**Hand-over after the visit: push rod for motorised vents and hatches**

The customer is a consumer brand that sells motorised roof vents, hatches and furniture fittings and has everything made under contract. It needs an electric linear actuator that its installers can pin in place, connect and leave, with nothing to program or adjust.

**What it must do**
- Push and pull 200 N at 44 mm/s, over a 100 mm stroke, from 24 V DC. Up to 60 W in work; a short starting surge is fine.
- Hold 200 N with the power off.
- Stop by itself at both ends. Only two supply wires are available; swapping them reverses it.
- Run 10 % of the time.
- Survive a jammed vent with the supply left on. The supply doesn't limit the current.

**What it must fit**
- Their brackets are already tooled: 8 mm clevis pins, parallel, 210 mm apart when closed. The clevis gap is 22 mm, and the cheeks are rounded at 7 mm radius about the pin.
- Nothing may reach more than 12 mm beyond either pin's centre.
- The recess is 55 mm wide along the pins and 90 mm high, including the cable's exit but not the loose cable.
- Below 1 kg without cable, because the lighter vents carry it.

**Where it lives**
- Under roof edges and in sheds: IP54, −30 to +70 °C.

**Business**
- 50,000 a year.
- Factory cost of 17 euros at most, packed. They sell against cheap imports and will drop features before they raise the price.

The pins carry no deliberate side load. Processes and suppliers are ours to choose.

The designer's answer:

**What the numbers ask for**

The output is 200 N × 0.044 m/s = 8.8 W, so power is easy. The hard points are 210 mm between pins with 100 mm of stroke, holding without power, and a jam with no current limit. The jam sets the structural load, not the 200 N.

**1. Put the motor beside the rod**

A motor in line with the screw is the slimmest layout, but ours is 78 mm long and would bring the pins to about 288 mm. I lay it above the rod, with both standing on the front of one gearbox. The axes are 33 mm apart, which leaves 1 mm between the 38 mm motor and the tube. The gearbox is 39.5 × 75 mm.

**2. Let the screw hold the load**

A holding brake needs parts and current that the price doesn't allow. A Tr12 × 2 screw advances at 3.3° and locks itself from a friction of 0.056. Tr12 × 3 would need 0.088, which a greased acetal nut may not give. If friction falls to 0.05, 200 N puts about 7 N mm on the screw, or 2.5 on the rotor; I expect the rotor's own drag to be about twice that.

The price of locking is efficiency, about 0.36.

**3. Gear 2.65 to 1 across 33 mm**

At 3500 rpm, 44 mm/s on a 2 mm lead needs 2.65 to 1.
- One pair of gears would need a wheel of 48 mm, wider than the gearbox.
- One idler with a 17-tooth pinion, about the fewest without undercut, still needs a wheel 28.2 mm across at module 0.6. It would overlap the plugs, which begin 13.6 mm from the screw's axis.
- Two identical compound gears fit: 24/26, 19/26 and 19/34 teeth, module 0.6. The last wheel is 21.6 mm across.

The motor's 0.09 N m at 1.9 A gives 0.09 × 2.65 × 0.85 × 0.36 × 2π/0.002 m, just under 230 N. Seal and guides take about 15 N.

**4. Design the load path for a jam**

A blocked motor draws 7.3 A and gives about 0.36 N m, so the rod pushes some 900 N until the current is cut. A screw that only just locks, with an efficiency of 0.5, makes that 900 × 0.5/0.36 = 1250 N, and raises every figure below but the mesh's by 1.4.
- The last mesh then carries about 80 N: 80/(4.2 × 0.6 × 0.31) = 100 MPa at the tooth root. That rules out acetal gears, so they are hardened sintered steel.
- The nut's neck, 15.6 mm outside and 12.5 mm inside, sees 900/68 = 13 MPa.
- One 608 ball bearing takes thrust both ways, but it is too weak for a jam and must be replaced by a stronger one. Pulling loads go through the screw's M6 lock nut, at 900/20 = 45 MPa in the thread, to a shoulder in the base. Pushing loads go to a steel retainer and four M2.5 screws, 225 N each.
- Pulling also loads the three M3 cover screws. The lower two take about 330 N each.

A bimetal protector on the brush card opens on a stall and stays open until the supply is switched off. A self-resetting one would push again and again.

**5. Stop at both ends with two wires**

A control board would cost more than two changeover microswitches and two diodes. A cam on the nut works each switch. It cuts the supply and shorts the motor through the other switch's diode; the reversed supply drives the rod off through its own. Braking is needed because at 44 mm/s the 5 mm to the hard stop lasts only 0.11 s.

If a switch fails, the nut meets a boss on the base at one end and a guide on the screw's tip at the other.

**6. Make one extrusion do the work of many parts**

The body tube is 6063-T6, 29.5 × 33 × 143 mm with a 1.5 mm wall. A plain tube would need end brackets, a key for the nut and clips for the switches. This section includes four screw ports, whose flanks stop the nut from turning, and two rails over the switch strip. The rod's axis lies 13 mm below the tube's top, which leaves the channel for switches underneath.

The rod is 6061-T6, 20 mm outside and 16 mm inside, solid at the eye. Aluminium keeps it light.

**7. Keep weather out at rough faces**

- Closed-cell foam, 1.5 mm thick in 1 mm recesses, seals the as-cast faces of the gearbox.
- The rod runs through an O-ring squeezed 17 %, and in a plastic bush that keeps it clear of the zinc cap.
- O-rings seal the motor's can at both ends and its bell against the gearbox. The can is the outer skin, so no shroud is needed.
- A soft boot is moulded onto the cable and squeezed in a notch of the cover.

**8. Keep the leads out of the gears**

Four leads run behind a wall cast into both gearbox halves. Motor and cable end in differently keyed plugs, so nothing is soldered in the gearbox and the two can't be swapped. The leads are 0.5 mm².

**How the pieces are made at 50,000 a year**

- Gearbox base and cover, motor bell and end cap: die-cast A380 with drafted walls; only seats, the retainer's face, holes for pins and tie screws, the rear eye and threads are machined. Zinc would weigh about 2.4 times as much.
- Front cap: die-cast zinc, bored and grooved in one chucking.
- Tube: extruded, sawn, tapped, anodised.
- Gears: pressed, sintered, hardened.
- Screw (C45) and rod: turned. The motor can is turned from steel tube.
- Nut and tip guide: moulded acetal; the nut's threads are turned. Switch strip: moulded glass-filled nylon.
- Retainer and brush cages: stamped. Gaskets: die-cut. Cable boot: TPE, moulded over the sheath. Brush card: FR4 circuit board. Brush springs: coiled stainless wire.
- Bought: armature, magnets, brushes, protector and capacitor (neither is drawn), bearing, bushes, pins, switches, diodes, connectors, O-rings and screws.

**Order of assembly**

1. Press pins and bearing into the base. Set the tube on its gasket and screw it on through the retainer.
2. Wire and test the switch strip on the bench, then slide it in from the front.
3. Build the spindle: nut, tip guide and rod on the screw, with the rod pinned so that its eye lies across. Slide it through the bearing.
4. Put O-ring, bush and gasket on the cap, and screw it to the tube.
5. Close the motor with its two tie screws and run it by itself. Screw it to the base and plug it in.
6. Fit the two compound gears, the output gear and its lock nut, and grease them.
7. Lay in gasket, boot and cable, plug in, and close the cover with three screws.

For service, the cover comes off first. With the motor unplugged and the output gear and second compound gear removed, two screws free the motor; its 15.6 mm pinion passes the 16 mm hole.

**Check against the brief**

| Target | Verdict |
|---|---|
| 200 N both ways | To be tested; about 210 N by calculation, which rests on the screw's efficiency of 0.36 |
| 44 mm/s | To be tested; 44 mm/s by calculation at 3500 rpm, with no margin |
| 100 mm stroke | Missed at worst. The switches are set to change over 0.7 mm before each end, and switch and cam tolerances of 1.2 mm on a 0.62 slope move that by ±1.9 mm. With hardly any run-out, the stroke can come out 2 × 2.6 = 5.2 mm short, and the closed distance 2.6 mm off. Unless the customer accepts that, the changeovers must be held closer before release. Setting each switch before it is staked would take out its own 0.4 mm, but the play of nut, strip and pegs would still leave up to 0.8/0.62 = 1.3 mm; how to reduce that has to be worked out too |
| Up to 60 W | To be tested; by calculation 46 W at rated load, and 60 W only at 2.5 A |
| Holding 200 N | To be tested, with fresh grease and vibration |
| Automatic stops, two wires | Met by the circuit; run-out to be tested |
| Pins | Fit met: 8 mm eyes; rod 20 mm and lug at most 18.3 mm in the 22 mm gap; the cheeks clear the lug's foot by 1.5 mm. The closed distance is nominally 210 mm but shifts by up to 2.6 mm with the rear switch: missed at worst, like the stroke |
| 12 mm beyond pins | Met: 9 and 8.5 mm |
| 55 × 90 mm | Met: about 46 × 80 mm over the cable boot |
| Below 1 kg | Estimated 0.8 kg; to be weighed |
| 10 % duty, −30 to +70 °C | To be tested. The nut's thread has 0.3 mm of end play; heating by 70 K takes 28 mm × 0.0001 × 70 = 0.2 mm |
| IP54 | To be tested |
| Jam with supply on | Missed so far: a jam overloads the 608 bearing, so a stronger one must replace it before release. Then to be tested, with and without the current cut-out; the protector alone should open in about 5 s |
| 17 euros | Not costed; that has to be done before release, with packing, and the current cut-out and the stronger bearing come on top. Served by the self-locking screw, the switches without a board, the one extrusion and two identical gears |
| 50,000 a year | The processes suit it; capacity to be confirmed |

**Weak spots**

The model doesn't yet have three changes called for before release: the current cut-out, the closer changeovers and a bearing for more thrust.

- In a jam the rod pushes about 900 N for seconds, and 1250 N at worst. Makers limit pure thrust on so small a ball bearing to about a quarter of its static rating, for the 608 1400/4 = 350 N. A jam exceeds that, and so do the 420 N below, so a stronger bearing must replace it. The customer's brackets must bear the jam too, which we still have to ask, and nobody's hand may be in the vent. Hands will get there all the same, and their safety is missed so far: before release a current cut-out must be added at the cable's dry end that stops the motor soon after 2.5 A, at about 230 × 2.5/1.9 = 300 N, or 300 × 0.5/0.36 = 420 N with a screw that only just locks, and lets it reverse at once, though it strains the 17 euros. Its circuit has to be worked out, for either polarity and with a delay that lets the starting surge pass. That delay, its margin with cold grease and the force left at the vent's edge have to be tested; if that can still injure, the vent may close only while a switch is held down.
- At full stroke the rod is guided over only 24 mm between the middles of bush and nut, while the eye is 128 mm out. A side load there is multiplied about five times at the nut. None is intended, but what pin friction and the actuator's own weight put on nut and bush has to be worked out.
- If the front switch fails, the 900 N reaches the edge of a 1 mm washer, 2.2 mm outside its screw's head: 6 × 900 × 2.2/(2π × 3.8 × 1²) = 500 MPa. Mild steel yields at about half of that and would dish, and if the stop gives way, the rod leaves the screw and the vent can drop. So the washer is of hardened spring steel, which bears 500 MPa, and also the 700 MPa that 1250 N would bring. That stop has to be tested.
- The housing breathes between the cable's cores, so the cable's far end must stay dry. Whether roof edges and sheds offer such a place is a question for the customer, not yet answered.

design.py (build123d, millimetres) builds the pieces and their assembly, and ends with product, the parts list, where each made piece names the folder of its shop programs. Its other words: bodies: what moves as one, the first standing still; joins: how the copies of a body hold; joints: a tree, each at 0 in the pose drawn; stops: copies that meet at the end of a range; couples: gears, screws, belts and cables; followers: pushed along until they touch; cables: drawn only; order: each copy with the way it comes from, and how far; show: about six seconds of the product at work; stands: false if it is held, hung or bolted down; mounted: what a wall, door or bench holds; yearly: how many are made in a year; spec: the ratings, loads, sizes and flows of such a product; drives: what moves each axis; tools: tool points with their payload. Part 1 of 3:

FILE: design.py
"""Electric linear actuator: 24 V, 100 mm stroke, 200 N at 44 mm/s, IP54.

Pieces are built with Z along the rod toward the rear lug, X across and Y toward the motor.
A station is a distance along the rod from the gearbox's front face, positive toward the lug.
"""
import functools
import math

from build123d import *


# Axes
STROKE, VOLTS, AMPS = 100, 24, 2.5
STALL_AMPS, TRIP_CELSIUS = 7.3, 150  # through the motor's 3 ohm and its leads; the bimetal protector on the brush card carries AMPS at 85 C, opens on a stall, and stays open until the supply is off
OVERRUN = 5  # a switch changes over 0.7 +-1.9 before each end of the stroke, the shorted motor runs out within 1.2, and the stop lies so far beyond the end
MOTOR_OFFSET = 33  # rod axis to motor axis
EYE_D, FRONT_EYE, REAR_EYE = 8, -169, 41  # holes for 8 mm clevis pins, 210 apart when closed
EYE_SINK = 9.8

# Gearbox
BOX_W, BOX_H, BOX_CORNER, BOX_DRAFT, BOX_EDGE = 39.5, 75, 7.5, 2, 0.5
BOX_TOP = MOTOR_OFFSET + BOX_W / 2
ROD_HEIGHT = BOX_H - BOX_TOP  # rod axis above the floor
BASE_DEPTH, COVER_DEPTH = 17, 12
COVER_AT = BASE_DEPTH
BOX_WALL, BASE_FLOOR, COVER_FLOOR = 2.3, 3, 2.5
GASKET_T, GASKET_ROOM = 1.5, 1  # the base's two gaskets of closed-cell foam, and their recesses: squeezed 0.5 when metal meets metal, more than sheet and castings stray
BOX_LIP, BOX_GASKET_W, TUBE_GASKET_W, TUBE_GROOVE_W = 1, 2, 1.6, 2.1
GASKET_SEAT = BASE_DEPTH - GASKET_ROOM
CORE_DRAFT, ROOT_FILLET, STOCK, LEAD_IN = 2.5, 0.6, 0.3, 0.3  # on bosses, cored holes and machined seats
COLLAR_H, COLLAR_WALL, COLLAR_PLAY = 3, 1.4, 0.25
LUG_SIDE, LUG_L, LUG_DRAFT, LUG_CORNER = 17.7, 17, 1, 1
PAD_D, PAD_H, PAD_RECESS_D, PAD_FLOOR = 27, 3.5, 20, 3  # the lug's foot
COVER_SCREWS = [(-14, -16.5), (14, -16.5), (0, MOTOR_OFFSET + 14.5)]
COVER_SCREW_L, COVER_BOSS_D, COVER_SINK_D, COVER_SINK, COVER_TAP = 16, 6.2, 6.4, 2.7, 7.5
STOP_BOSS_D, STOP_BOSS_BORE = 19.6, 13.4
MOTOR_WIRE_HOLE, WIRE_HOLE_D, PLUG_SLOT = (-9.5, 9.5), 4, (8.4, 5.2)  # in the bell, from the motor axis; the motor's plug passes the slot in the base
GROMMET_BORE, GROMMET_L, GROMMET_FLANGE_D, GROMMET_FLANGE_T = 3.3, 3, 5, 0.8
WINDOW, WINDOW_AT = (13, 4.9), (-3.85, -15.65)  # the switch strip's sockets come through it
GUARD_T, GUARD_GAP, GUARD_DRAFT = 2, 0.2, 1.5  # a wall in each half shuts the leads off from the teeth; it ends so far short of the joint face
PINION_GUARD, OUTPUT_GUARD = (9.5, 105, 200), (12.4, 165, 300)  # radius and angles of its arcs round motor and rod
GUARD_SIDE, GUARD_KNEE, GUARD_ENDS = -14.1, 26.5, (14.2, 8)  # its straight run beside the second gear, and where that ends in base and cover

# Tube and front cap
TUBE_W, TUBE_H, TUBE_L, TUBE_CORNER = 29.5, 33, 143, 2.5
TUBE_TOP = 13  # above the rod axis
TUBE_MID = TUBE_TOP - TUBE_H / 2
TUBE_WALL = 1.5
TUBE_FLOOR = TUBE_TOP - TUBE_H + TUBE_WALL
LINE_PITCH, LINE_W, LINE_DEPTH = 12, 1, 0.18  # fine grooves along each face
PORTS = [(-11.7, 9.7), (-11.7, -8.3), (11.7, -8.3), (11.9, 7.3)]  # the far upper screw sits lower than the near one
PORT_R, PORT_CORE, PORT_SLIT, PORT_TAP = 2.4, 2.05, 1.2, 11
RAIL_W, RAIL_T, RAIL_AT, RIB_AT = 2, 1.6, 2.3, 7.3  # two rails hold the switch strip down, two ribs hang from the ceiling
RAILS = [(side * (TUBE_W / 2 - TUBE_WALL - RAIL_W / 2), TUBE_FLOOR + RAIL_AT) for side in (-1, 1)]
RIBS = [(side * RIB_AT, TUBE_TOP - TUBE_WALL - RAIL_T / 2) for side in (-1, 1)]
CAP_GASKET_T, CAP_T, CAP_DRAFT, CAP_EDGE, CAP_CROWN = 1, 7, 2, 2, 160
CAP_AT = -TUBE_L - CAP_GASKET_T
CAP_GASKET_FREE, CAP_GASKET_HOLE = 1.2, 2.2  # squeezed 17 % when the cap's pads meet rails and ribs; its holes grip the screws
CAP_NOTCHES, CAP_SEAT, CAP_SCREW_L = [(6.2, 150), (5.4, 180), (5.4, 0), (5.4, 0)], 3.6, 12  # width and direction of each screw's open seat
CAP_PILOT_D, CAP_PILOT_L, CAP_CORE, CAP_BORE = 22.5, 6, 19.6, 20.5  # the zinc stays clear of the rod
ROD_BUSH_BORE, ROD_BUSH_D = 20.1, 21  # plastic plain bearing 20 x 21 x 6, pressed into the pilot
CAP_POCKET, CAP_POCKET_AT = (20, 4.6), -15.4  # lightens the cap's foot
SEAL_CORD, SEAL_GROOVE_D, SEAL_GROOVE_W, SEAL_AT = 1.5, 22.5, 2, -1.8  # squeezes an O-ring 20 x 1.5 by 17 %

# Rod, nut and screw
ROD_D, ROD_TIP, ROD_CHAMFER, ROD_EDGE = 20, -178, 0.7, 0.2
ROD_BORE, ROD_BORE_END, DRILL_POINT = 16, -160, 140
ROD_THREAD, ROD_PITCH, ROD_TAP, RELIEF_D, RELIEF_W = 17, 1, 21.5, 15.6, 2  # M17 x 1, 17 engaged: stronger than the nut's neck behind it
LOCK_PIN_D, LOCK_PIN_L, LOCK_PIN_AT, SLOT_W, SLOT_FLOOR = 2.5, 5, 4.5, 2.7, 7.4  # its tip in a slot of the nut locks the rod with the eye lying across
SCREW_D, LEAD, SCREW_ROOT, NUT_BORE, NUT_ROOT = 12, 2, 9.5, 10, 12.5  # Tr12 x 2, ISO 2904: it leads 3.3 degrees, and locks from a friction of 0.056
THREAD_ANGLE, SCREW_GROOVE, NUT_GROOVE = 30, 0.6, 0.9  # widths at the root: 0.3 of end play, of which the acetal's growth takes 0.2 between -35 and +90 C
NUT_AT, NUT_REAR, NUT_SHOULDER, NUT_SPIGOT = -18, 8.5, -7, 19.5  # rear face and shoulder from the nut's middle web
NUT_HUB_D, NUT_RIB, NUT_WEB, NUT_PLAY, NUT_UNDER = 17, 2.2, 2, 0.2, -9.2
NUT_CORE, NUT_DRAFT, NUT_LEAD_IN, NUT_CHAMFER = 9.3, 0.6, 1.7, 0.6
GATE_FLAT = 0.6  # nut and tip guide are gated on flats so deep, which keep the vestige off tube and rod
NUT_CROWN = TUBE_TOP - TUBE_WALL - NUT_PLAY - GATE_FLAT
NUT_NOSE = NUT_SHOULDER - NUT_SPIGOT
ROD_AT = NUT_AT + NUT_SHOULDER
CAM_FLAT, CAM_RAMP, CAM_RISE = 3, 5.5, 3.4  # its toe passes 0.9 above a free plunger, and its flat holds the switch over at the stop
CAM_W, CAM_LEG_W, CAM_FOOT, CAM_TOP = 4.3, 2.8, -16.6, -11.2
SCREW_RELIEF, SCREW_RELIEF_D = (-8, -3), 9.3
GUIDE_D, GUIDE_T, GUIDE_PILOT_D, GUIDE_PLAY, GUIDE_SCREW_L, GUIDE_TAP = 15.7, 3.5, 7.9, 0.2, 8, 8.5
GUIDE_WASHER = (4.3, 12, 1)  # hardened spring steel, clamped on the screw's end: it bears 500 MPa if the nut runs against the tip guide
GUIDE_AT = NUT_AT + NUT_NOSE - STROKE - OVERRUN
SCREW_TIP, SCREW_END = GUIDE_AT + GUIDE_PLAY, GUIDE_AT - GUIDE_T
BEARING_BORE, BEARING_D, BEARING_W, BEARING_AT = 8, 22, 7, 1.5  # 608
BEARING_TOP = BEARING_AT + BEARING_W
BEARING_BOSS_D, BEARING_RELIEF_D, BEARING_RELIEF, PORT_BOSS_D = 26, 19, 0.3, 6.2
RETAINER_T, RETAINER_RIM, RETAINER_BORE, TUBE_SCREW_L = 1.5, 3, 18, 18
FLATS, FLATS_FROM, LOCK_THREAD, LOCK_FROM, LOCK_END, TAIL_END = 6.5, 8.2, 6, 19, 29, 33.3
LOCK_RECESS_D, LOCK_RECESS = 15, 2.4  # for the nylon-insert nut and its 10 mm socket, in the output gear
BUSH_BORE, BUSH_D, BUSH_L, JOURNAL_D = 4, 8, 4, 3.97  # sintered bush 4 x 8 x 4
BUSH_CORE_D, BUSH_RELIEF_D, BUSH_RELIEF = 7.2, 6, 1.2  # its seat as cast, and the room behind it
TAIL_BUSH_AT = COVER_DEPTH + PAD_H - PAD_FLOOR  # from the cover's joint face
SHIM_T, ROTOR_PLAY = 0.5, 0.25  # at each end of the armature

# Gears: 24/26 x 19/26 x 19/34 = 1 : 2.65, so 3500 rpm give 44 mm/s
MODULE, PRESSURE_ANGLE, BACKLASH = 0.6, 20, 0.12
MOTOR_TEETH, WHEEL_TEETH, PINION_TEETH, OUTPUT_TEETH = 24, 26, 19, 34
WHEEL_W, PINION_W, MOTOR_PINION_W, OUTPUT_W, OUTPUT_HUB_D = 4, 4.8, 4.4, 4.2, 12
GEAR_AT, END_PLAY = (10.3, 14.9), 0.2  # stations of the two compound gears
GEAR_BORE, GEAR_BUSH_L = 5, 8  # for a sintered bush 3 x 5 x 8, pressed in over a mandrel that sizes it to PIN_SLIP_D; it ends flush with the wheel's face, and bears on the base's boss
SHAFT_FLAT, PINION_PLAY = 3.5, 0.08  # the motor's pinion slips over a flat to its shoulder, and retaining compound keeps it there
MOTOR_PINION_AT = GEAR_AT[0] - END_PLAY
OUTPUT_TOP = GEAR_AT[1] + WHEEL_W + PINION_W
PIN_D, PIN_L, PIN_AT, PIN_BOSS_D, PIN_SLIP_D = 3, 20, (4, 6.6), 5.2, 3.04
PIN_DRILL, PIN_REAMED, PIN_ROOM = 2.8, 0.3, 1  # the reamer and the drill go so far past the pin
SECOND_PIN_ANGLE = 106

# Motor
MOTOR_D, BELL_L, CAN_L, END_CAP_T = 38, 5, 69, 2.7
SEAM_W, SEAM_D = 0.3, 37.2  # the can stands on a step at each end, which leaves a groove
END_BOSS_D, END_BOSS_H, MOTOR_EDGE = 18, 0.8, 0.5
CAN_AT = -BELL_L - SEAM_W
END_CAP_AT = CAN_AT - CAN_L - SEAM_W
CAN_BORE, CAN_SEAT_D, CAN_SEAT_L, CAN_EDGE = 35, 35.8, 2.7, 0.2
SPIGOT_D, SPIGOT_BORE, SPIGOT_L, SPIGOT_LAND = 35.7, 31.5, 3, 1.5
RING_BORE, RING_CORD, RING_ROOM, RING_GROOVE_W = 34, 1, 0.8, 1.4  # O-rings 34 x 1 on both spigots and under the bell, squeezed 20 %
BELL_FLOOR, PILOT_D, PILOT_L, PILOT_PLAY = 2.5, 16, 2.7, 0.1
TIE_R, TIE_L, TIE_BOSS_D, TIE_BOSS_H, TIE_TAP = 13.7, 70, 6, 13.4, 9.6  # the tie screws close the motor by themselves
TIE_HOLE, TIE_FUNNEL, TIE_HEAD_HOLE = 3.2, 5, 5.8  # bell and card aim each screw at a funnel in the end cap; its head clocks the motor in the base
MOUNT_R, MOUNT_ANGLE, MOUNT_SCREW_L, MOUNT_BOSS_D = 13.3, 56, 8, 6  # two screws hold the closed motor to the base
TIE_BOSS_ARC = 26  # the bosses reach between the magnets, and so clock the can to the brushes
END_HUB_D, END_HUB_H = 12.6, 4.6
MAGNET_BORE, MAGNET_ARC, MAGNET_L, MAGNET_AT, GLUE_GAP = 24, 125, 43, -21, 0.05
STACK_D, STACK_L, STACK_AT, SLOTS, SLOT_ROOT_D, SLOT_TOP_D, SLOT_ARC = 23, 37, -23, 12, 11, 20.6, 18
COIL_END, COMMUTATOR_D, COMMUTATOR_L, COMMUTATOR_AT, SLEEVE_D = 6, 9, 10, -7, 6.5
CARD_D, CARD_T, CARD_BORE, CARD_SCREW_HOLE = 34.4, 1.2, 11, 2.2
CARD_AT = -BELL_L - SPIGOT_L - CARD_T
CARD_SCREWS, CARD_SCREW_L, CARD_BOSS_D, CARD_TAP = [(10.2, 8), (-10.2, -8)], 5, 5, 4.6
CARD_PADS, CARD_PAD_HOLE = [(-8.3, 10.7), (-10.7, 8.3)], 1.15  # blue lead, yellow lead
PROTECTOR, PROTECTOR_PITCH, PROTECTOR_LEAD = (5.4, 13.5, 2.4), 3, 1.5  # it lies flat on the card, and its two leads bend down so far from its end
PROTECTOR_AT, PROTECTOR_TURN = (7.4, -10.6), -8  # midway between its leads; it reaches between the card's bore and a tie screw
BRUSH_W, BRUSH_END, BRUSH_PLAY = 4, 11, 0.2
CAGE_T, CAGE_BEND, CAGE_FROM, CAGE_TO, CAGE_FLAP_W, CAGE_FLAP_H = 0.3, 0.3, 6, 15.5, 2.8, 3.4
CAGE_SLOT, CAGE_SLOT_W, PIGTAIL_END = (7.6, 9.8), 1.2, 15
CAGE_LEG_AT, CAGE_LEG_W, CAGE_LEG_L, CAGE_LEG_HOLE = 10.5, 1, 2, 1.3
CAGE_SIDE_TO = CAGE_TO - CAGE_BEND - 0.6
CAGE_IN = BRUSH_W + BRUSH_PLAY
SPRING_D, SPRING_WIRE, SPRING_COILS, SPRING_FREE = 3.5, 0.3, 6, 8
SPRING_FITTED = CAGE_TO - BRUSH_END

# End switches: changeover microswitches 20 x 10 with a long-overtravel cam plunger, lying on their sides
SWITCH_L, SWITCH_H, SWITCH_T, SWITCH_BELOW, SWITCH_PITCH, SWITCH_HOLE = 19.8, 10.2, 6.4, 2.9, 9.5, 2.35
PLUNGER_AT, PLUNGER_D, PLUNGER_L, PLUNGER_PLAY = -2.5, 2, 6.5, 0.1
PLUNGER_FREE, PLUNGER_STOP = 11.7, 8  # its tip above the holes; it changes over at 10.7 +-0.4
SWITCH_PRESSED = 9.2  # by the cam's flat, +-0.8 with the play of nut, strip and pegs: 0.3 past the lowest changeover and 0.4 off the stop at worst
COMMON_AT, OPEN_AT, CLOSED_AT, TERMINAL = -8, 0.8, 8, (0.5, 3.5, 1.2)  # common, normally open and normally closed pin
SWITCH_LINE, REAR_SWITCH = -3.5, -17
FRONT_SWITCH = 2 * NUT_AT - STROKE - REAR_SWITCH
CAM_FACE = SWITCH_LINE + SWITCH_PRESSED
STRIP_W, STRIP_T, STRIP_L, STRIP_LEAD_IN = 26.3, 1.2, TUBE_L - 0.2, 1  # it fills the slot under the tube's rails, between base and cap
PEG_D, PEG_HEAD_D, PEG_HEAD_H = 2.2, 3.3, 0.4
FENCE_AT, FENCE_T, FENCE_H, FENCE_L = -5.5, 1.2, 5.5, 78  # keeps the leads from the nut
DIODE_D, DIODE_L, DIODE_LEAD, DIODE_AT, DIODE_LOOP = 3.6, 7.6, 0.8, -8.4, 6  # DO-15; it lies in a window of the strip, under the switch's pins
DIODE_DROP = (TERMINAL[2] + DIODE_D) / 2 + 0.05
DIODES = [REAR_SWITCH - (OPEN_AT + CLOSED_AT) / 2, FRONT_SWITCH + (OPEN_AT + CLOSED_AT) / 2]
SWITCH_MID = TUBE_FLOOR + STRIP_T + SWITCH_T / 2

# Two-pole sockets on the strip's end, and the plugs of motor and cable
SOCKETS, SOCKET_AT, SOCKET_W, SOCKET_T, SOCKET_L = (-7, -0.7), 1.5, 6, 3.7, 9
SOCKET_TAB, SOCKET_PEG_AT = (5, 0.8, 6.4), -2.5
CONTACT_PITCH, CONTACT_D = 2.5, 0.8
PLUG_NOSE, PLUG_NOSE_L, PLUG_KEY, PLUG_GRIP = (4.8, 2.5), 5.5, 0.9, 4
SOCKET_MID, PLUG_AT = TUBE_FLOOR + STRIP_T + SOCKET_T / 2, SOCKET_AT + SOCKET_L
PEGS = [*(((station + side * SWITCH_PITCH / 2, SWITCH_LINE), SWITCH_T) for station in (REAR_SWITCH, FRONT_SWITCH) for side in (-1, 1)),
        *(((SOCKET_PEG_AT, across), SOCKET_TAB[1]) for across in SOCKETS)]  # each with the thickness that it holds down

# Cable and its boot
CABLE_D, LEAD_D, PIGTAIL_D = 5.4, 1.5, 0.6
BOOT_ANGLE, BOOT_AT = 47, 5.2  # from the top toward the near side; from the cover's joint face
BOOT_FLANGE_W, BOOT_FLANGE_T, BOOT_LAP, BOOT_CORNER, BOOT_EDGE = 12, 1.7, 2.4, 1.2, 0.6
BOOT_D, BOOT_TIP_D, BOOT_L, BOOT_SLOTS, BOOT_SLOT_W, BOOT_SLOT_PITCH = 9.6, 8.6, 12.5, 3, 1.2, 2.8
BOOT_WEB, BOOT_SLEEVE_D = 4, 6.6  # what the slots leave standing
BOOT_NOTCH_W, BOOT_LIP_W, BOOT_LIP_T = 8, 11.4, 1.2
BOOT_SQUEEZE = 0.3  # the neck is so much larger than its notch all round, a fifth of its wall

UP = (Align.CENTER, Align.CENTER, Align.MIN)
DOWN = (Align.CENTER, Align.CENTER, Align.MAX)
CLEARANCE = {2.5: 2.9, 3: 3.4}
MOTOR_AXIS = (0, MOTOR_OFFSET)
TIES = [(-TIE_R, 0), (TIE_R, 0)]


def slope(degrees):
    return math.tan(math.radians(degrees))


def polar(radius, degrees, centre=(0, 0)):
    return centre[0] + radius * math.cos(math.radians(degrees)), centre[1] + radius * math.sin(math.radians(degrees))


def bearing_of(a, b):
    return math.degrees(math.atan2(b[1] - a[1], b[0] - a[0]))


def on_motor(spot):
    return spot[0], spot[1] + MOTOR_OFFSET


def gear_pins():
    """The two pins, each at the centre distances of the meshes beside it."""
    first, second, third = (MODULE * teeth / 2 for teeth in (MOTOR_TEETH + WHEEL_TEETH, PINION_TEETH + WHEEL_TEETH, PINION_TEETH + OUTPUT_TEETH))
    lower = polar(third, SECOND_PIN_ANGLE)
    span = math.dist(lower, MOTOR_AXIS)
    swing = math.degrees(math.acos((second**2 + span**2 - first**2) / (2 * second * span)))
    return [polar(second, bearing_of(lower, MOTOR_AXIS) - swing, lower), lower]


def meshed(centre, turn, teeth, mate, mate_teeth):
    """The angle at which a mate's gap faces this gear's tooth."""
    line = bearing_of(centre, mate)
    return line + 180 - (180 - (line - turn) * teeth) / mate_teeth


MOUNTS = [polar(MOUNT_R, MOUNT_ANGLE + turn) for turn in (0, 180)]
PINS = gear_pins()
SECOND_TURN = meshed((0, 0), 0, OUTPUT_TEETH, PINS[1], PINION_TEETH)
FIRST_TURN = meshed(PINS[1], SECOND_TURN, WHEEL_TEETH, PINS[0], PINION_TEETH)
MOTOR_TURN = meshed(PINS[0], FIRST_TURN, WHEEL_TEETH, MOTOR_AXIS, MOTOR_TEETH)
PIN_SEATS = [at - END_PLAY for at in GEAR_AT]  # boss faces in the base
PIN_HEADS = [at + WHEEL_W + PINION_W + END_PLAY - COVER_AT for at in GEAR_AT]  # and in the cover


# ---------------------------------------------------------------- shared outlines and features

def peg(spot, root, tip, d, draft=CORE_DRAFT):
    """A drafted boss or core pin, d across at its tip."""
    way = 1 if tip > root else -1
    return Solid.make_cone(d / 2 + abs(tip - root) * slope(draft), d / 2, abs(tip - root), Plane((*spot, root), z_dir=(0, 0, way)))


def bore(spot, start, end, d):
    return Solid.make_cylinder(d / 2, abs(end - start), Plane((*spot, min(start, end))))


def roots(piece, z):
    """The edges that the last feature left at the height z."""
    return piece.edges(Select.LAST).filter_by(Plane.XY).filter_by_position(Axis.Z, z - 0.01, z + 0.01)


def box_outline(inset=0.0):
    half, low = BOX_W / 2 - inset, inset - ROD_HEIGHT
    with BuildSketch() as outline:
        with BuildLine():
            Polyline((-half, MOTOR_OFFSET), (-half, low), (half, low), (half, MOTOR_OFFSET))
            ThreePointArc((half, MOTOR_OFFSET), (0, MOTOR_OFFSET + half), (-half, MOTOR_OFFSET))
        make_face()
        fillet(outline.vertices().group_by(Axis.Y)[0], BOX_CORNER - inset)
    return outline.sketch


def box_half(joint, depth, inset, edge):
    """The tapered outside, or the room, of a gearbox half, from its joint face."""
    with BuildPart() as half:
        with BuildSketch(Plane.XY.offset(joint)):
            add(box_outline(inset))
        extrude(amount=abs(depth), dir=(0, 0, math.copysign(1, depth)), taper=BOX_DRAFT)
        fillet(half.faces().sort_by(Axis.Z)[-1 if depth > 0 else 0].edges(), edge)
    return half.part


def screw_bosses(root, tip, d, draft, within):
    """The cover screws' bosses, each run into the wall or corner beside it."""
    length = abs(tip - root)
    root_d = d + 2 * length * slope(draft)
    with BuildPart() as bosses:
        with BuildSketch(Plane.XY.offset(root)):
            for (x, y), (across, up) in zip(COVER_SCREWS, ((-1, -1), (1, -1), (0, 1))):
                with Locations((x + across * d / 2, y + up * d / 2)):
                    RectangleRounded(root_d + abs(across) * d, root_d + d, root_d / 2 - 0.05)
        extrude(amount=length, dir=(0, 0, math.copysign(1, tip - root)), taper=draft)
        add(within, mode=Mode.INTERSECT)
    return bosses.part


def guard_wall(root, tip, corners, *more_arcs):
    """It runs round the motor's pinion, then straight from corner to corner, and along any more arcs (centre, radius, from, to)."""
    radius, _, end = PINION_GUARD
    corners = [polar(radius, end, MOTOR_AXIS), (GUARD_SIDE, GUARD_KNEE), *corners]
    with BuildPart() as wall:
        with BuildSketch(Plane.XY.offset(root)):
            with BuildLine(mode=Mode.PRIVATE) as middle:
                for centre, radius, start, end in ((MOTOR_AXIS, *PINION_GUARD), *more_arcs):
                    CenterArc(centre, radius, start, end - start)
                Polyline(*corners)
                fillet(middle.vertices().sort_by(Axis.Y)[1:-1], GUARD_T)
            SlotArc(middle.wire(), GUARD_T)
        extrude(amount=abs(tip - root), dir=(0, 0, math.copysign(1, tip - root)), taper=GUARD_DRAFT)
    return wall.part


def tube_outline(outset=0.0):
    with BuildSketch() as outline:
        with Locations((0, TUBE_MID)):
            RectangleRounded(TUBE_W + 2 * outset, TUBE_H + 2 * outset, TUBE_CORNER + outset)
    return outline.sketch


def boot_tongue(width, foot):
    """A round-ended tongue that runs out through the cover's wall along +Y."""
    with BuildPart() as tongue:
        with BuildSketch(Plane.XZ):
            with BuildLine():
                Polyline((-width / 2, BOOT_AT), (-width / 2, foot), (width / 2, foot), (width / 2, BOOT_AT))
                ThreePointArc((width / 2, BOOT_AT), (0, BOOT_AT + width / 2), (-width / 2, BOOT_AT))
            make_face()
        extrude(amount=-BOX_W)
    return tongue.part


@functools.cache
def gear_outline(teeth):
    """Involute spur teeth, the first one on +X."""
    pitch = MODULE * teeth / 2
    base, tip, root = pitch * math.cos(math.radians(PRESSURE_ANGLE)), pitch + MODULE, pitch - 1.25 * MODULE

    def involute(radius):
        angle = math.acos(base / radius)
        return math.degrees(math.tan(angle) - angle)

    half = 90 / teeth - math.degrees(BACKLASH / 4 / pitch) + involute(pitch)
    flank = [(radius, half - involute(radius)) for radius in (base + (tip - base) * (k / 5) ** 1.5 for k in range(6))]
    with BuildSketch() as outline:
        with BuildLine():
            for k in range(teeth):
                at, on = 360 * k / teeth, 360 * (k + 1) / teeth
                rise, fall = ([polar(radius, at + side * angle) for radius, angle in flank] for side in (-1, 1))
                Spline(rise)
                ThreePointArc(rise[-1], polar(tip, at), fall[-1])
                Spline(fall[::-1])
                if base - root > 0.2:
                    Line(fall[0], polar(root + 0.15, at + half))
                    ThreePointArc(polar(root + 0.15, at + half), polar(root, (at + on) / 2), polar(root + 0.15, on - half))
                    Line(polar(root + 0.15, on - half), polar(base, on - half))
                else:
                    ThreePointArc(fall[0], polar(root, (at + on) / 2), polar(base, on - half))
        make_face()
    return outline.sketch


def thread_groove(root_d, mouth_d, width):
    """One turn of the trapezoidal groove, from its root out past its mouth."""
    root, mouth = root_d / 2, mouth_d / 2 + math.copysign(0.2, mouth_d - root_d)
    wide = width / 2 + abs(mouth - root) * slope(THREAD_ANGLE / 2)
    with BuildPart() as groove:
        with BuildLine():
            Helix(LEAD, LEAD, root)
        with BuildSketch(Plane.XZ):
            Polygon((root, -width / 2), (mouth, -wide), (mouth, wide), (root, width / 2), align=None)
        sweep(is_frenet=True)
    return groove.part


def turned(profile):
    """A round piece from its (radius, z) corners."""
    with BuildPart() as piece:
        with BuildSketch(Plane.XZ):
            Polygon(*profile, align=None)
        revolve(axis=Axis.Z)
    return piece.part


def ring(inside, outside, length):
    with BuildPart() as piece:
        Cylinder(outside / 2, length, align=UP)
        Cylinder(inside / 2, length, align=UP, mode=Mode.SUBTRACT)
    return piece.part


# ---------------------------------------------------------------- gearbox

def tube_groove():
    """For the gasket under the tube's wall; the screw ports bear on the floor inside it."""
    with BuildPart() as groove:
        extrude(tube_outline(COLLAR_PLAY), amount=GASKET_ROOM, taper=CORE_DRAFT)
        extrude(tube_outline(-TUBE_GROOVE_W), amount=GASKET_ROOM, taper=-2 * CORE_DRAFT, mode=Mode.SUBTRACT)
    return groove.part


def socket_window():
    """It narrows toward the gearbox, and so leads the sockets in."""
    with BuildPart() as window:
        with BuildSketch():
            with Locations(WINDOW_AT):
                RectangleRounded(*WINDOW, 0.6)
        extrude(amount=BASE_FLOOR, taper=CORE_DRAFT)
    return window.part


def gasket_recess():
    """The cover bears on the lip that is left round it."""
    with BuildPart() as recess:
        with BuildSketch(Plane.XY.offset(GASKET_SEAT)):
            add(box_outline(BOX_LIP))
        extrude(amount=GASKET_ROOM)
    return recess.part


def base_casting():
    stop = NUT_AT + NUT_REAR + OVERRUN
    with BuildPart() as base:
        add(box_half(BASE_DEPTH, -BASE_DEPTH, 0, 0.3))
        add(box_half(BASE_DEPTH, BASE_FLOOR - BASE_DEPTH, BOX_WALL, 0.8), mode=Mode.SUBTRACT)
        # collar round the tube, open under the motor
        with BuildPart(mode=Mode.PRIVATE) as collar:
            with BuildSketch():
                add(tube_outline(COLLAR_WALL + COLLAR_PLAY - 0.1))
            extrude(amount=COLLAR_H, dir=(0, 0, -1), taper=BOX_DRAFT)
            fillet(collar.faces().sort_by(Axis.Z)[0].edges(), BOX_EDGE)
            with BuildSketch(Plane.XY.offset(-COLLAR_H)):
                add(tube_outline(COLLAR_PLAY + COLLAR_H * slope(BOX_DRAFT)))
            extrude(amount=COLLAR_H, taper=BOX_DRAFT, mode=Mode.SUBTRACT)
            with BuildSketch(Plane.XY.offset(-COLLAR_H)):
                with Locations((0, TUBE_TOP)):
                    Rectangle(12, 6)
            extrude(amount=COLLAR_H, taper=BOX_DRAFT, mode=Mode.SUBTRACT)
        add(collar.part)
        add(peg((0, 0), 0, stop, STOP_BOSS_D + 2 * stop * slope(BOX_DRAFT), BOX_DRAFT))  # stops the nut
        fillet(roots(base, 0), ROOT_FILLET)
        # bosses for the bearing, the tube screws, the gear pins and the cover screws
        add(peg((0, 0), BASE_FLOOR, BEARING_TOP + STOCK, BEARING_BOSS_D - 0.2))
        with BuildSketch(Plane.XY.offset(BASE_FLOOR)):  # web to the second gear's pin
            SlotCenterPoint(polar(math.hypot(*PINS[1]) - 2, SECOND_PIN_ANGLE), PINS[1], PIN_BOSS_D + 0.9)
        extrude(amount=BEARING_TOP - 0.5 - BASE_FLOOR, taper=1.5)
        add([peg(spot, BASE_FLOOR, BEARING_TOP + STOCK, PORT_BOSS_D - 0.5) for spot in PORTS])
        add([peg(spot, BASE_FLOOR, top, PIN_BOSS_D, 1.5) for spot, top in zip(PINS, PIN_SEATS)])
        add(screw_bosses(BASE_FLOOR - 0.5, BASE_DEPTH, COVER_BOSS_D, 1.5, box_half(BASE_DEPTH, -BASE_DEPTH, BOX_WALL / 2, 0.3)))
        add(guard_wall(BASE_FLOOR, BASE_DEPTH - GUARD_GAP, [(GUARD_SIDE, GUARD_ENDS[0])]))
        # gasket seats and cored holes
        add([tube_groove(), socket_window(), gasket_recess()], mode=Mode.SUBTRACT)
        add(peg((0, 0), BEARING_TOP + STOCK, BEARING_AT + STOCK, BEARING_D - 0.9, 1.5), mode=Mode.SUBTRACT)
        add(peg((0, 0), BEARING_AT + STOCK, BEARING_AT - BEARING_RELIEF, BEARING_RELIEF_D), mode=Mode.SUBTRACT)
        add(peg((0, 0), stop, BEARING_AT - BEARING_RELIEF, STOP_BOSS_BORE), mode=Mode.SUBTRACT)
        add(peg(MOTOR_AXIS, BASE_FLOOR, 0, PILOT_D - 0.8), mode=Mode.SUBTRACT)
        add([peg(spot, BEARING_TOP + STOCK, 0, CLEARANCE[2.5], 1.5) for spot in PORTS], mode=Mode.SUBTRACT)
        add([peg(on_motor(spot), BASE_FLOOR, 0, CLEARANCE[3]) for spot in MOUNTS], mode=Mode.SUBTRACT)
        add([peg(on_motor(spot), BASE_FLOOR + 1, 0, TIE_HEAD_HOLE) for spot in TIES], mode=Mode.SUBTRACT)
        with BuildSketch():
            with Locations(on_motor(MOTOR_WIRE_HOLE)):
                SlotOverall(*PLUG_SLOT, rotation=bearing_of((0, 0), MOTOR_WIRE_HOLE) - 90)
        extrude(amount=BASE_FLOOR + 1, taper=-CORE_DRAFT, mode=Mode.SUBTRACT)
    return base.part


def make_gearbox_base():
    with BuildPart() as base:
        add(base_casting())
        # seat of the 608 bearing, H7, and the face for its retainer
        add([bore(spot, BEARING_TOP, BEARING_TOP + STOCK, PORT_BOSS_D + 0.3) for spot in PORTS], mode=Mode.SUBTRACT)
        add(bore((0, 0), BEARING_TOP, BEARING_TOP + STOCK, BEARING_BOSS_D), mode=Mode.SUBTRACT)
        add(bore((0, 0), BEARING_AT, BEARING_TOP, BEARING_D), mode=Mode.SUBTRACT)
        add(peg((0, 0), BEARING_TOP, BEARING_TOP - 0.4, BEARING_D, 45), mode=Mode.SUBTRACT)
        add(bore(MOTOR_AXIS, 0, BASE_FLOOR, PILOT_D), mode=Mode.SUBTRACT)
        for spot, foot, top in zip(PINS, PIN_AT, PIN_SEATS):
            add([bore(spot, foot - PIN_REAMED, top, PIN_D), bore(spot, foot - PIN_ROOM, top, PIN_DRILL), peg(spot, top, top - LEAD_IN, PIN_D, 45)], mode=Mode.SUBTRACT)
        for spot in COVER_SCREWS:
            add([bore(spot, GASKET_SEAT - COVER_TAP, GASKET_SEAT, 3), bore(spot, GASKET_SEAT - COVER_TAP - 1.5, GASKET_SEAT, 2.5)], mode=Mode.SUBTRACT)
    return base.part


def cover_sinks():
    return [peg(spot, COVER_DEPTH, COVER_DEPTH - COVER_SINK, COVER_SINK_D) for spot in COVER_SCREWS]


def eye_cores():
    """Two tapered pins that meet in the middle of the lug."""
    return [Solid.make_cone(EYE_D / 2 - 0.5, EYE_D / 2 - 0.5 + PAD_D / 2 * slope(1.5), PAD_D / 2, Plane((0, 0, REAR_EYE - COVER_AT), z_dir=(side, 0, 0))) for side in (-1, 1)]


def cover_casting():
    room, foot = COVER_DEPTH - COVER_FLOOR, COVER_DEPTH + PAD_H
    with BuildPart() as cover:
        add(box_half(0, COVER_DEPTH, 0, BOX_EDGE))
        add(peg((0, 0), COVER_DEPTH, foot, PAD_D, 10))
        fillet(roots(cover, COVER_DEPTH), ROOT_FILLET)
        with BuildSketch(Plane.XY.offset(foot)):
            side = LUG_SIDE + 2 * LUG_L * slope(LUG_DRAFT)
            RectangleRounded(side, side, LUG_CORNER + LUG_L * slope(LUG_DRAFT))
        extrude(amount=LUG_L, taper=LUG_DRAFT)
        fillet(roots(cover, foot), ROOT_FILLET)
        fillet(cover.faces().sort_by(Axis.Z)[-1].edges(), BOX_EDGE)
        add(box_half(0, room, BOX_WALL, 0.8), mode=Mode.SUBTRACT)
        add(peg((0, 0), room, TAIL_BUSH_AT, PAD_RECESS_D, 10), mode=Mode.SUBTRACT)
        fillet(roots(cover, TAIL_BUSH_AT), ROOT_FILLET)
        walls = box_half(0, COVER_DEPTH, BOX_WALL / 2, 0.3)
        add(screw_bosses(room + 0.5, 0, COVER_BOSS_D, 1.5, walls))
        add(screw_bosses(room + 0.5, room - COVER_FLOOR, COVER_SINK_D + 2.6, CORE_DRAFT, walls))
        add([peg(spot, room, top, PIN_BOSS_D + 0.4) for spot, top in zip(PINS, PIN_HEADS)])
        fillet(roots(cover, room), ROOT_FILLET)
        # cored holes, and the notch for the cable boot
        add(cover_sinks(), mode=Mode.SUBTRACT)
        add([peg(spot, 0, COVER_DEPTH - COVER_SINK, CLEARANCE[3], 1.5) for spot in COVER_SCREWS], mode=Mode.SUBTRACT)
        add(peg((0, 0), TAIL_BUSH_AT, TAIL_BUSH_AT + BUSH_L - STOCK, BUSH_CORE_D), mode=Mode.SUBTRACT)
        add(peg((0, 0), TAIL_BUSH_AT, TAIL_BUSH_AT + BUSH_L + BUSH_RELIEF, BUSH_RELIEF_D), mode=Mode.SUBTRACT)
        add(eye_cores(), mode=Mode.SUBTRACT)
        with Locations(Location((*MOTOR_AXIS, 0), (0, 0, BOOT_ANGLE))):
            add(boot_tongue(BOOT_NOTCH_W, 0), mode=Mode.SUBTRACT)
        add(guard_wall(room, GUARD_GAP, [(GUARD_SIDE, GUARD_ENDS[1]), polar(*OUTPUT_GUARD[:2])], ((0, 0), *OUTPUT_GUARD)))
        fillet(roots(cover, room), ROOT_FILLET)
    return cover.part


def make_gearbox_cover():
    with BuildPart() as cover:
        add(cover_casting())
        add([bore((0, 0), TAIL_BUSH_AT, TAIL_BUSH_AT + BUSH_L, BUSH_D), peg((0, 0), TAIL_BUSH_AT, TAIL_BUSH_AT + LEAD_IN, BUSH_D, 45)], mode=Mode.SUBTRACT)
        for spot, foot, top in zip(PINS, PIN_AT, PIN_HEADS):  # the gear pins also locate the cover
            end = foot + PIN_L - COVER_AT
            add([bore(spot, top, end + PIN_REAMED, PIN_SLIP_D), bore(spot, top, end + PIN_ROOM, PIN_DRILL), peg(spot, top, top + LEAD_IN, PIN_SLIP_D, 45)], mode=Mode.SUBTRACT)
        with BuildSketch(Plane.YZ):
            with Locations((0, REAR_EYE - COVER_AT)):
                Circle(EYE_D / 2)
        extrude(amount=PAD_D / 2, both=True, mode=Mode.SUBTRACT)
    return cover.part


def make_gearbox_gasket():
    with BuildPart() as gasket:
        with BuildSketch() as sheet:
            add(box_outline(BOX_LIP + 0.15))
            with BuildSketch(mode=Mode.SUBTRACT):
                add(box_outline(BOX_LIP + 0.15 + BOX_GASKET_W))
                with Locations(*COVER_SCREWS):
                    Circle(CLEARANCE[3] / 2 + BOX_GASKET_W, mode=Mode.SUBTRACT)
            with Locations(*COVER_SCREWS):
                Circle(CLEARANCE[3] / 2, mode=Mode.SUBTRACT)
        extrude(sheet.sketch, amount=GASKET_T)
    return gasket.part


def make_tube_gasket():
    with BuildPart() as gasket:
        with BuildSketch():
            add(tube_outline(0.1))
            add(tube_outline(0.1 - TUBE_GASKET_W), mode=Mode.SUBTRACT)
        extrude(amount=GASKET_T)
    return gasket.part


def retainer_outline():
    with BuildSketch() as outline:
        Polygon(*PORTS, align=None)
        offset(amount=RETAINER_RIM, kind=Kind.ARC)
    return outline.sketch


def make_bearing_retainer():
    with BuildPart() as retainer:
        with BuildSketch():
            add(retainer_outline())
            Circle(RETAINER_BORE / 2, mode=Mode.SUBTRACT)
            with Locations(*PORTS):
                Circle(CLEARANCE[2.5] / 2, mode=Mode.SUBTRACT)
        extrude(amount=RETAINER_T)
    return retainer.part


def make_strain_relief():
    """Moulded over the cable's sheath. Its origin lies on the motor axis, and the cable leaves along +Y."""
    outer, inner = BOX_W / 2, BOX_W / 2 - BOX_WALL - 0.2
    root = outer + BOOT_FLANGE_T - 1
    with BuildPart() as boot:
        for width, foot, low, high in ((BOOT_FLANGE_W, -BOOT_LAP, outer, outer + BOOT_FLANGE_T), (BOOT_NOTCH_W + 2 * BOOT_SQUEEZE, -BOOT_SQUEEZE, inner, outer), (BOOT_LIP_W, 0, inner - BOOT_LIP_T, inner)):
            with BuildPart(mode=Mode.PRIVATE) as layer:  # flange outside, neck in the wall's notch, lip inside
                with Locations((0, 0, -COVER_DEPTH)):
                    add(ring(2 * low, 2 * high, 3 * COVER_DEPTH))
                add(boot_tongue(width, foot), mode=Mode.INTERSECT)
            add(layer.part)
            if low == outer:
                fillet(boot.edges().filter_by(Axis.Y).group_by(Axis.Z)[0], BOOT_CORNER)
                fillet(boot.faces().sort_by(Axis.Y)[-1].edges(), BOOT_EDGE)
        with Locations((0, 0, COVER_DEPTH - COVER_FLOOR - 0.9)):
            Cylinder(inner, COVER_FLOOR, align=UP, mode=Mode.SUBTRACT)  # clears the cover's floor
        tip = outer + BOOT_L
        add(Solid.make_cone(BOOT_D / 2, BOOT_TIP_D / 2, tip - root, Plane((0, root, BOOT_AT), z_dir=(0, 1, 0))))
        fillet(boot.faces().sort_by(Axis.Y)[-1].edges(), 0.8)
        with BuildSketch(*[Plane((0, tip - BOOT_SLOT_PITCH * (k + 1), BOOT_AT), x_dir=(1, 0, 0), z_dir=(0, 1, 0)) for k in range(BOOT_SLOTS)]):  # slots that let it bend
            Circle(BOOT_D)
            Circle(BOOT_SLEEVE_D / 2, mode=Mode.SUBTRACT)
            Rectangle(BOOT_WEB, 2 * BOOT_D, mode=Mode.SUBTRACT)
        extrude(amount=BOOT_SLOT_W / 2, both=True, mode=Mode.SUBTRACT)
        add(Solid.make_cylinder(CABLE_D / 2, tip, Plane((0, 0, BOOT_AT), z_dir=(0, 1, 0))), mode=Mode.SUBTRACT)
    return boot.part


# ---------------------------------------------------------------- gears

def gear_blank(teeth, width, hole):
    with BuildPart() as gear:
        with BuildSketch():
            add(gear_outline(teeth))
            Circle(hole / 2, mode=Mode.SUBTRACT)
        extrude(amount=width)
    return gear.part


def flatted_shaft(play=0.0):
    with BuildSketch() as section:
        Circle((JOURNAL_D + play) / 2)
        with Locations((SHAFT_FLAT - (JOURNAL_D - play) / 2, 0)):
            Rectangle(JOURNAL_D, JOURNAL_D, align=(Align.MIN, Align.CENTER), mode=Mode.SUBTRACT)
    return section.sketch


def pinion_lead_in():
    return peg((0, 0), 0, LEAD_IN, JOURNAL_D + PINION_PLAY, 45)


def make_motor_pinion():
    with BuildPart() as pinion:
        with BuildSketch():
            add(gear_outline(MOTOR_TEETH))
            add(flatted_shaft(PINION_PLAY), mode=Mode.SUBTRACT)
        extrude(amount=MOTOR_PINION_W)
        add(pinion_lead_in(), mode=Mode.SUBTRACT)
    return pinion.part


def make_compound_gear():
    with BuildPart() as gear:
        add(gear_blank(WHEEL_TEETH, WHEEL_W, GEAR_BORE))
        with Locations((0, 0, WHEEL_W)):
            add(gear_blank(PINION_TEETH, PINION_W, GEAR_BORE))
        add(peg((0, 0), 0, LEAD_IN, GEAR_BORE, 45), mode=Mode.SUBTRACT)
    return gear.part


def flatted_hole():
    with BuildSketch() as hole:
        Circle(BEARING_BORE / 2 + 0.05)
        Rectangle(FLATS + 0.1, 2 * BEARING_BORE, mode=Mode.INTERSECT)
    return hole.sketch


def make_output_gear():
    """Its hub clamps the bearing's inner ring; two flats carry the torque."""
    length = OUTPUT_TOP - BEARING_TOP
    with BuildPart() as gear:
        with BuildSketch():
            add(gear_outline(OUTPUT_TEETH))
        extrude(amount=OUTPUT_W)
        Cylinder(OUTPUT_HUB_D / 2, length, align=UP)
        fillet(roots(gear, OUTPUT_W), ROOT_FILLET)
        Cylinder(LOCK_RECESS_D / 2, LOCK_RECESS, align=UP, mode=Mode.SUBTRACT)
        fillet(roots(gear, LOCK_RECESS), ROOT_FILLET)
        with BuildSketch():
            add(flatted_hole())
        extrude(amount=length, mode=Mode.SUBTRACT)
    return gear.part


# ---------------------------------------------------------------- screw, nut and rod

def make_lead_screw():
    major, root, seat, lock, tail, nose = SCREW_D / 2, SCREW_RELIEF_D / 2, BEARING_BORE / 2, LOCK_THREAD / 2, JOURNAL_D / 2, GUIDE_PILOT_D / 2
    end, step = SCREW_END, LOCK_FROM
    with BuildPart() as screw:
        add(turned([(0, end), (nose, end), (nose, SCREW_TIP), (major - 1, SCREW_TIP), (major, SCREW_TIP + 1), (major, SCREW_RELIEF[0]), (root, SCREW_RELIEF[0]), (root, SCREW_RELIEF[1]),
                    (major, SCREW_RELIEF[1]), (major, BEARING_AT), (seat, BEARING_AT), (seat, step - 0.5), (seat - 0.5, step), (lock, step), (lock, LOCK_END - 0.6), (lock - 0.6, LOCK_END),
                    (tail, LOCK_END), (tail, TAIL_END - 0.4), (tail - 0.4, TAIL_END), (0, TAIL_END)]))
        groove = thread_groove(SCREW_ROOT, SCREW_D, SCREW_GROOVE)
        for z in range(LEAD * math.floor(SCREW_TIP / LEAD - 1), SCREW_RELIEF[0] - 1, LEAD):
            add(groove.moved(Location((0, 0, z))), mode=Mode.SUBTRACT, clean=False)
        add(groove.moved(Location((0, 0, z + LEAD))), mode=Mode.SUBTRACT, clean=False)
        with Locations(*[(side * (FLATS / 2 + 1), 0, FLATS_FROM) for side in (-1, 1)]):
            Box(2, BEARING_BORE, step - FLATS_FROM, align=UP, mode=Mode.SUBTRACT)
        add([bore((0, 0), end, end + GUIDE_TAP, 4), bore((0, 0), end, end + GUIDE_TAP + 2, 3.3)], mode=Mode.SUBTRACT)
    return screw.part


def nut_wings():
    """(side, lower edge, upper edge) of the wings that run between the tube's screw ports."""
    return [(math.copysign(1, top[0]), low[1] + PORT_R + NUT_PLAY, top[1] - PORT_R - NUT_PLAY) for top, low in (PORTS[:2], PORTS[:1:-1])]


def nut_moulding():
    reach, crown, face = TUBE_W / 2 - TUBE_WALL - NUT_PLAY, NUT_CROWN, CAM_FACE
    ribs = [((side * (reach + 6) / 2, y), reach - 6, NUT_RIB) for side, low, high in nut_wings() for y in (low + NUT_RIB / 2, high - NUT_RIB / 2)]
    ribs.append(((0, (crown + 7) / 2), NUT_RIB, crown - 7))
    with BuildPart() as nut:
        with BuildSketch():  # middle web
            Circle(crown + GATE_FLAT - 0.1)
            with Locations((0, crown)):  # flat for the gate
                Rectangle(TUBE_W, TUBE_H, align=(Align.CENTER, Align.MIN), mode=Mode.SUBTRACT)
            for side, low, high in nut_wings():
                with Locations((side * reach / 2, (low + high) / 2)):
                    Rectangle(reach, high - low)
            with Locations((0, NUT_UNDER)):
                Rectangle(TUBE_W, TUBE_H, align=(Align.CENTER, Align.MAX), mode=Mode.SUBTRACT)
            with Locations((face, CAM_FOOT)):
                Rectangle(CAM_LEG_W, -CAM_FOOT - 7, align=Align.MIN)
        extrude(amount=NUT_WEB / 2, both=True)
        for end in (NUT_REAR, NUT_SHOULDER):  # guide ribs to both sides
            for spot, width, height in ribs:
                with BuildSketch():
                    with Locations(spot):
                        Rectangle(width, height)
                extrude(amount=abs(end), dir=(0, 0, math.copysign(1, end)), taper=NUT_DRAFT)
        chamfer(nut.edges().group_by(Axis.Z)[-1], NUT_CHAMFER)  # leads them into the tube
        add(peg((0, 0), 0, NUT_REAR, NUT_HUB_D - 0.4, NUT_DRAFT))
        add(peg((0, 0), 0, NUT_NOSE, ROD_THREAD, NUT_DRAFT))
        with BuildSketch(Plane.XZ.offset(-CAM_FOOT)):  # cam for the end switches
            toe, back = CAM_FLAT / 2 + CAM_RAMP, face + CAM_W
            Polygon((face, -CAM_FLAT / 2), (face + CAM_RISE, -toe), (back - 0.1, -toe), (back, 0), (back - 0.1, toe), (face + CAM_RISE, toe), (face, CAM_FLAT / 2), align=None)
        extrude(amount=CAM_FOOT - CAM_TOP)
        with BuildSketch(Plane.XY.offset(NUT_SHOULDER - RELIEF_W - 0.5)):  # slots for the lock pin, half a turn apart
            with PolarLocations(SLOT_FLOOR + 1, 2):
                Rectangle(2, SLOT_W)
        extrude(amount=NUT_SPIGOT - RELIEF_W, dir=(0, 0, -1), taper=-NUT_DRAFT, mode=Mode.SUBTRACT)
        add([peg((0, 0), NUT_NOSE, 0, NUT_CORE, NUT_DRAFT), peg((0, 0), NUT_NOSE, NUT_NOSE + NUT_LEAD_IN, NUT_CORE + 0.3, 45)], mode=Mode.SUBTRACT)  # core and lead-in of the thread
        add([peg((0, 0), NUT_LEAD_IN, 0, NUT_CORE, 45), peg((0, 0), NUT_REAR, NUT_LEAD_IN, NUT_CORE + 2 * NUT_LEAD_IN, NUT_DRAFT)], mode=Mode.SUBTRACT)  # the hub clears the screw
    return nut.part


def make_drive_nut():
    spigot = ROD_THREAD / 2
    with BuildPart() as nut:
        add(nut_moulding())
        add(turned([(spigot - 0.6, NUT_NOSE), (spigot + 1, NUT_NOSE), (spigot + 1, NUT_SHOULDER), (RELIEF_D / 2, NUT_SHOULDER), (RELIEF_D / 2, NUT_SHOULDER - RELIEF_W),
                    (spigot, NUT_SHOULDER - RELIEF_W), (spigot, NUT_NOSE + 0.6)]), mode=Mode.SUBTRACT)
        add(bore((0, 0), NUT_NOSE, NUT_REAR, NUT_BORE), mode=Mode.SUBTRACT)
        groove = thread_groove(NUT_ROOT, NUT_BORE, NUT_GROOVE)
        first = (LEAD / 2 - NUT_AT) % LEAD + LEAD * math.floor(NUT_NOSE / LEAD - 1)
        for k in range(math.ceil((NUT_LEAD_IN + LEAD / 2 - first) / LEAD)):
            add(groove.moved(Location((0, 0, first + k * LEAD))), mode=Mode.SUBTRACT, clean=False)
    return nut.part


def make_tip_guide():
    """Centres the screw in the rod, and stops the nut if the front switch fails."""
    with BuildPart() as guide:
        add(peg((0, 0), 0, -GUIDE_T, GUIDE_D - 0.1, 0.8))
        chamfer(guide.edges().sort_by(Axis.Z)[0], 0.5)
        add(peg((0, 0), 0, -GUIDE_T, GUIDE_PILOT_D + GUIDE_PLAY, 0.8), mode=Mode.SUBTRACT)
        with BuildSketch():  # flat for the gate
            with Locations((GUIDE_D / 2 - GATE_FLAT, 0)):
                Rectangle(GUIDE_D, GUIDE_D, align=(Align.MIN, Align.CENTER))
        extrude(amount=GUIDE_T, dir=(0, 0, -1), taper=-CORE_DRAFT, mode=Mode.SUBTRACT)
    return guide.part


def make_rod():
    """One piece with its eye, drilled from the open end at z = 0."""
    outer, inner, tip, floor = ROD_D / 2, ROD_BORE / 2, ROD_TIP - ROD_AT, ROD_BORE_END - ROD_AT
    with BuildPart() as rod:
        add(turned([(0, tip), (outer - ROD_CHAMFER, tip), (outer, tip + ROD_CHAMFER), (outer, 0), (ROD_THREAD / 2, 0), (ROD_THREAD / 2, -ROD_TAP), (inner, -ROD_TAP),
                    (inner, floor), (0, floor - inner / slope(DRILL_POINT / 2))]))
        chamfer(rod.edges().group_by(Axis.Z)[-1], ROD_EDGE)
        with Locations(*[Plane((side * outer, 0, FRONT_EYE - ROD_AT), z_dir=(side, 0, 0)) for side in (-1, 1)]):
            CounterSinkHole(EYE_D / 2, EYE_SINK / 2, outer, 90)
        with Locations(Plane((outer, 0, -LOCK_PIN_AT), z_dir=(1, 0, 0))):
            Hole(LOCK_PIN_D / 2, LOCK_PIN_L)
    return rod.part

# ---------------------------------------------------------------- tube, cap and switch strip

def tube_section():
    half, ceiling = TUBE_W / 2 - TUBE_WALL, TUBE_TOP - TUBE_WALL
    with BuildSketch() as room:
        with Locations((0, TUBE_MID)):
            RectangleRounded(2 * half, TUBE_H - 2 * TUBE_WALL, 0.5)
        for x, y in PORTS:  # screw ports, whose flanks guide the nut
            side, rise = math.copysign(1, x), 2 * PORT_R if y > 0 else 0
            with Locations((x + side * PORT_R, y + rise / 2)):
                RectangleRounded(4 * PORT_R, 2 * PORT_R + rise, PORT_R - 0.05, mode=Mode.SUBTRACT)
        with Locations(*[(math.copysign(half, x), y) for x, y in RAILS]):
            RectangleRounded(2 * RAIL_W, RAIL_T, 0.4, mode=Mode.SUBTRACT)
        with Locations(*[(x, ceiling) for x, _ in RIBS]):
            RectangleRounded(RAIL_W, 2 * RAIL_T, 0.4, mode=Mode.SUBTRACT)
        for spot in PORTS:
            with Locations(Location(spot, bearing_of(spot, (0, 0)))):
                Circle(PORT_CORE / 2)
                Rectangle(PORT_R + 1, PORT_SLIT, align=(Align.MIN, Align.CENTER))
    with BuildSketch() as section:
        add(tube_outline())
        add(room.sketch, mode=Mode.SUBTRACT)
        for turn, reach in ((0, TUBE_H / 2), (90, TUBE_W / 2), (180, TUBE_H / 2), (270, TUBE_W / 2)):
            with Locations(Location((0, TUBE_MID), turn)):
                with Locations((-LINE_PITCH / 2, reach), (LINE_PITCH / 2, reach)):
                    Polygon((-LINE_W / 2, 0), (0, -LINE_DEPTH), (LINE_W / 2, 0), align=None, mode=Mode.SUBTRACT)
    return section.sketch


def make_body_tube():
    with BuildPart() as tube:
        extrude(tube_section(), amount=-TUBE_L)
        add([bore(spot, start, start + PORT_TAP, 2.5) for spot in PORTS for start in (-TUBE_L, -PORT_TAP)], mode=Mode.SUBTRACT)
    return tube.part


def cap_notches():
    """Open seats for the screw heads; the near upper one breaks through the corner."""
    with BuildPart() as notches:
        for spot, (width, way) in zip(PORTS, CAP_NOTCHES):
            with BuildSketch(Plane.XY.offset(-CAP_T)):
                with Locations(Location(polar(width - 2.7, way, spot), way)):
                    SlotCenterToCenter(width, width + 0.2)
            extrude(amount=CAP_T - CAP_SEAT, taper=CAP_DRAFT)
    return notches.part


def cap_casting():
    with BuildPart() as cap:
        with BuildSketch():
            add(tube_outline())
        extrude(amount=CAP_T + 1, dir=(0, 0, -1), taper=CAP_DRAFT)
        with Locations((0, 0, math.sqrt(CAP_CROWN**2 - (ROD_D / 2) ** 2) - CAP_T)):  # the face is crowned about the rod
            Sphere(CAP_CROWN, rotation=(90, 0, 0), mode=Mode.INTERSECT)
        fillet(cap.faces().filter_by(GeomType.SPHERE)[0].edges(), CAP_EDGE)
        add(cap_notches(), mode=Mode.SUBTRACT)
        add(peg((0, 0), 0, CAP_PILOT_L, CAP_PILOT_D, 1.5))
        with BuildSketch():  # pads that reach through the gasket
            with Locations(*RAILS, *RIBS):
                RectangleRounded(RAIL_W, RAIL_T, 0.4)
        extrude(amount=CAP_GASKET_T)
        add(peg((0, 0), CAP_PILOT_L, -CAP_T - 0.5, CAP_CORE, 1.5), mode=Mode.SUBTRACT)
        add([peg(spot, 0, -CAP_SEAT, CLEARANCE[2.5], 1.5) for spot in PORTS], mode=Mode.SUBTRACT)
        with BuildSketch():
            with Locations((0, CAP_POCKET_AT)):
                RectangleRounded(*CAP_POCKET, 1.5)
        extrude(amount=CAP_SEAT - 0.1, dir=(0, 0, -1), taper=3, mode=Mode.SUBTRACT)
    return cap.part


def make_front_cap():
    with BuildPart() as cap:
        add(cap_casting())
        add(bore((0, 0), -CAP_T - 0.5, 0, CAP_BORE), mode=Mode.SUBTRACT)
        add([bore((0, 0), 0, CAP_PILOT_L, ROD_BUSH_D), peg((0, 0), CAP_PILOT_L, CAP_PILOT_L - LEAD_IN, ROD_BUSH_D, 45)], mode=Mode.SUBTRACT)
        add(bore((0, 0), SEAL_AT - SEAL_GROOVE_W / 2, SEAL_AT + SEAL_GROOVE_W / 2, SEAL_GROOVE_D), mode=Mode.SUBTRACT)
    return cap.part


def make_cap_gasket():
    with BuildPart() as gasket:
        with BuildSketch():
            add(tube_outline(0.1))
            Circle(CAP_PILOT_D / 2 + 0.2, mode=Mode.SUBTRACT)
            with Locations((0, RAILS[0][1])):  # windows for the cap's pads
                RectangleRounded(2 * RAILS[1][0] + RAIL_W + 0.4, RAIL_T + 0.4, 0.5, mode=Mode.SUBTRACT)
            with Locations((0, RIBS[0][1] + RAIL_T / 2 + 0.2)):
                RectangleRounded(2 * RIB_AT + RAIL_W + 0.4, 4 * RAIL_T, 0.5, align=(Align.CENTER, Align.MAX), mode=Mode.SUBTRACT)
            with Locations(*PORTS):
                Circle(CAP_GASKET_HOLE / 2, mode=Mode.SUBTRACT)
        extrude(amount=CAP_GASKET_FREE)
    return gasket.part


def strip_with_pegs(spare):
    """It lies flat: X along the tube, Z up. The pegs stand so far out of what they hold."""
    with BuildPart() as strip:
        with Locations((-STRIP_L / 2, 0, 0)):
            Box(STRIP_L, STRIP_W, STRIP_T, align=UP)
        chamfer(strip.edges().filter_by(Axis.Z).group_by(Axis.X)[-1], STRIP_LEAD_IN)
        chamfer(strip.edges().group_by(Axis.Z)[0], 0.4)
        with BuildSketch(Plane.XY.offset(STRIP_T)):
            with Locations(((REAR_SWITCH + FRONT_SWITCH) / 2, FENCE_AT)):
                SlotOverall(FENCE_L, FENCE_T)
        extrude(amount=FENCE_H, taper=1)
        add([peg(spot, STRIP_T, STRIP_T + held + spare, PEG_D - 0.05, 0.5) for spot, held in PEGS])
        with BuildSketch():
            with Locations(*[(station, DIODE_AT) for station in DIODES]):
                RectangleRounded(DIODE_L + 1, DIODE_D + 0.3, 0.5)
        extrude(amount=STRIP_T, mode=Mode.SUBTRACT)
    return strip.part


def make_switch_strip():
    with BuildPart() as strip:
        add(strip_with_pegs(0))
        add([peg(spot, STRIP_T + held, STRIP_T + held + PEG_HEAD_H, PEG_HEAD_D - PEG_HEAD_H, 25) for spot, held in PEGS])  # heat-staked over switches and sockets
    return strip.part
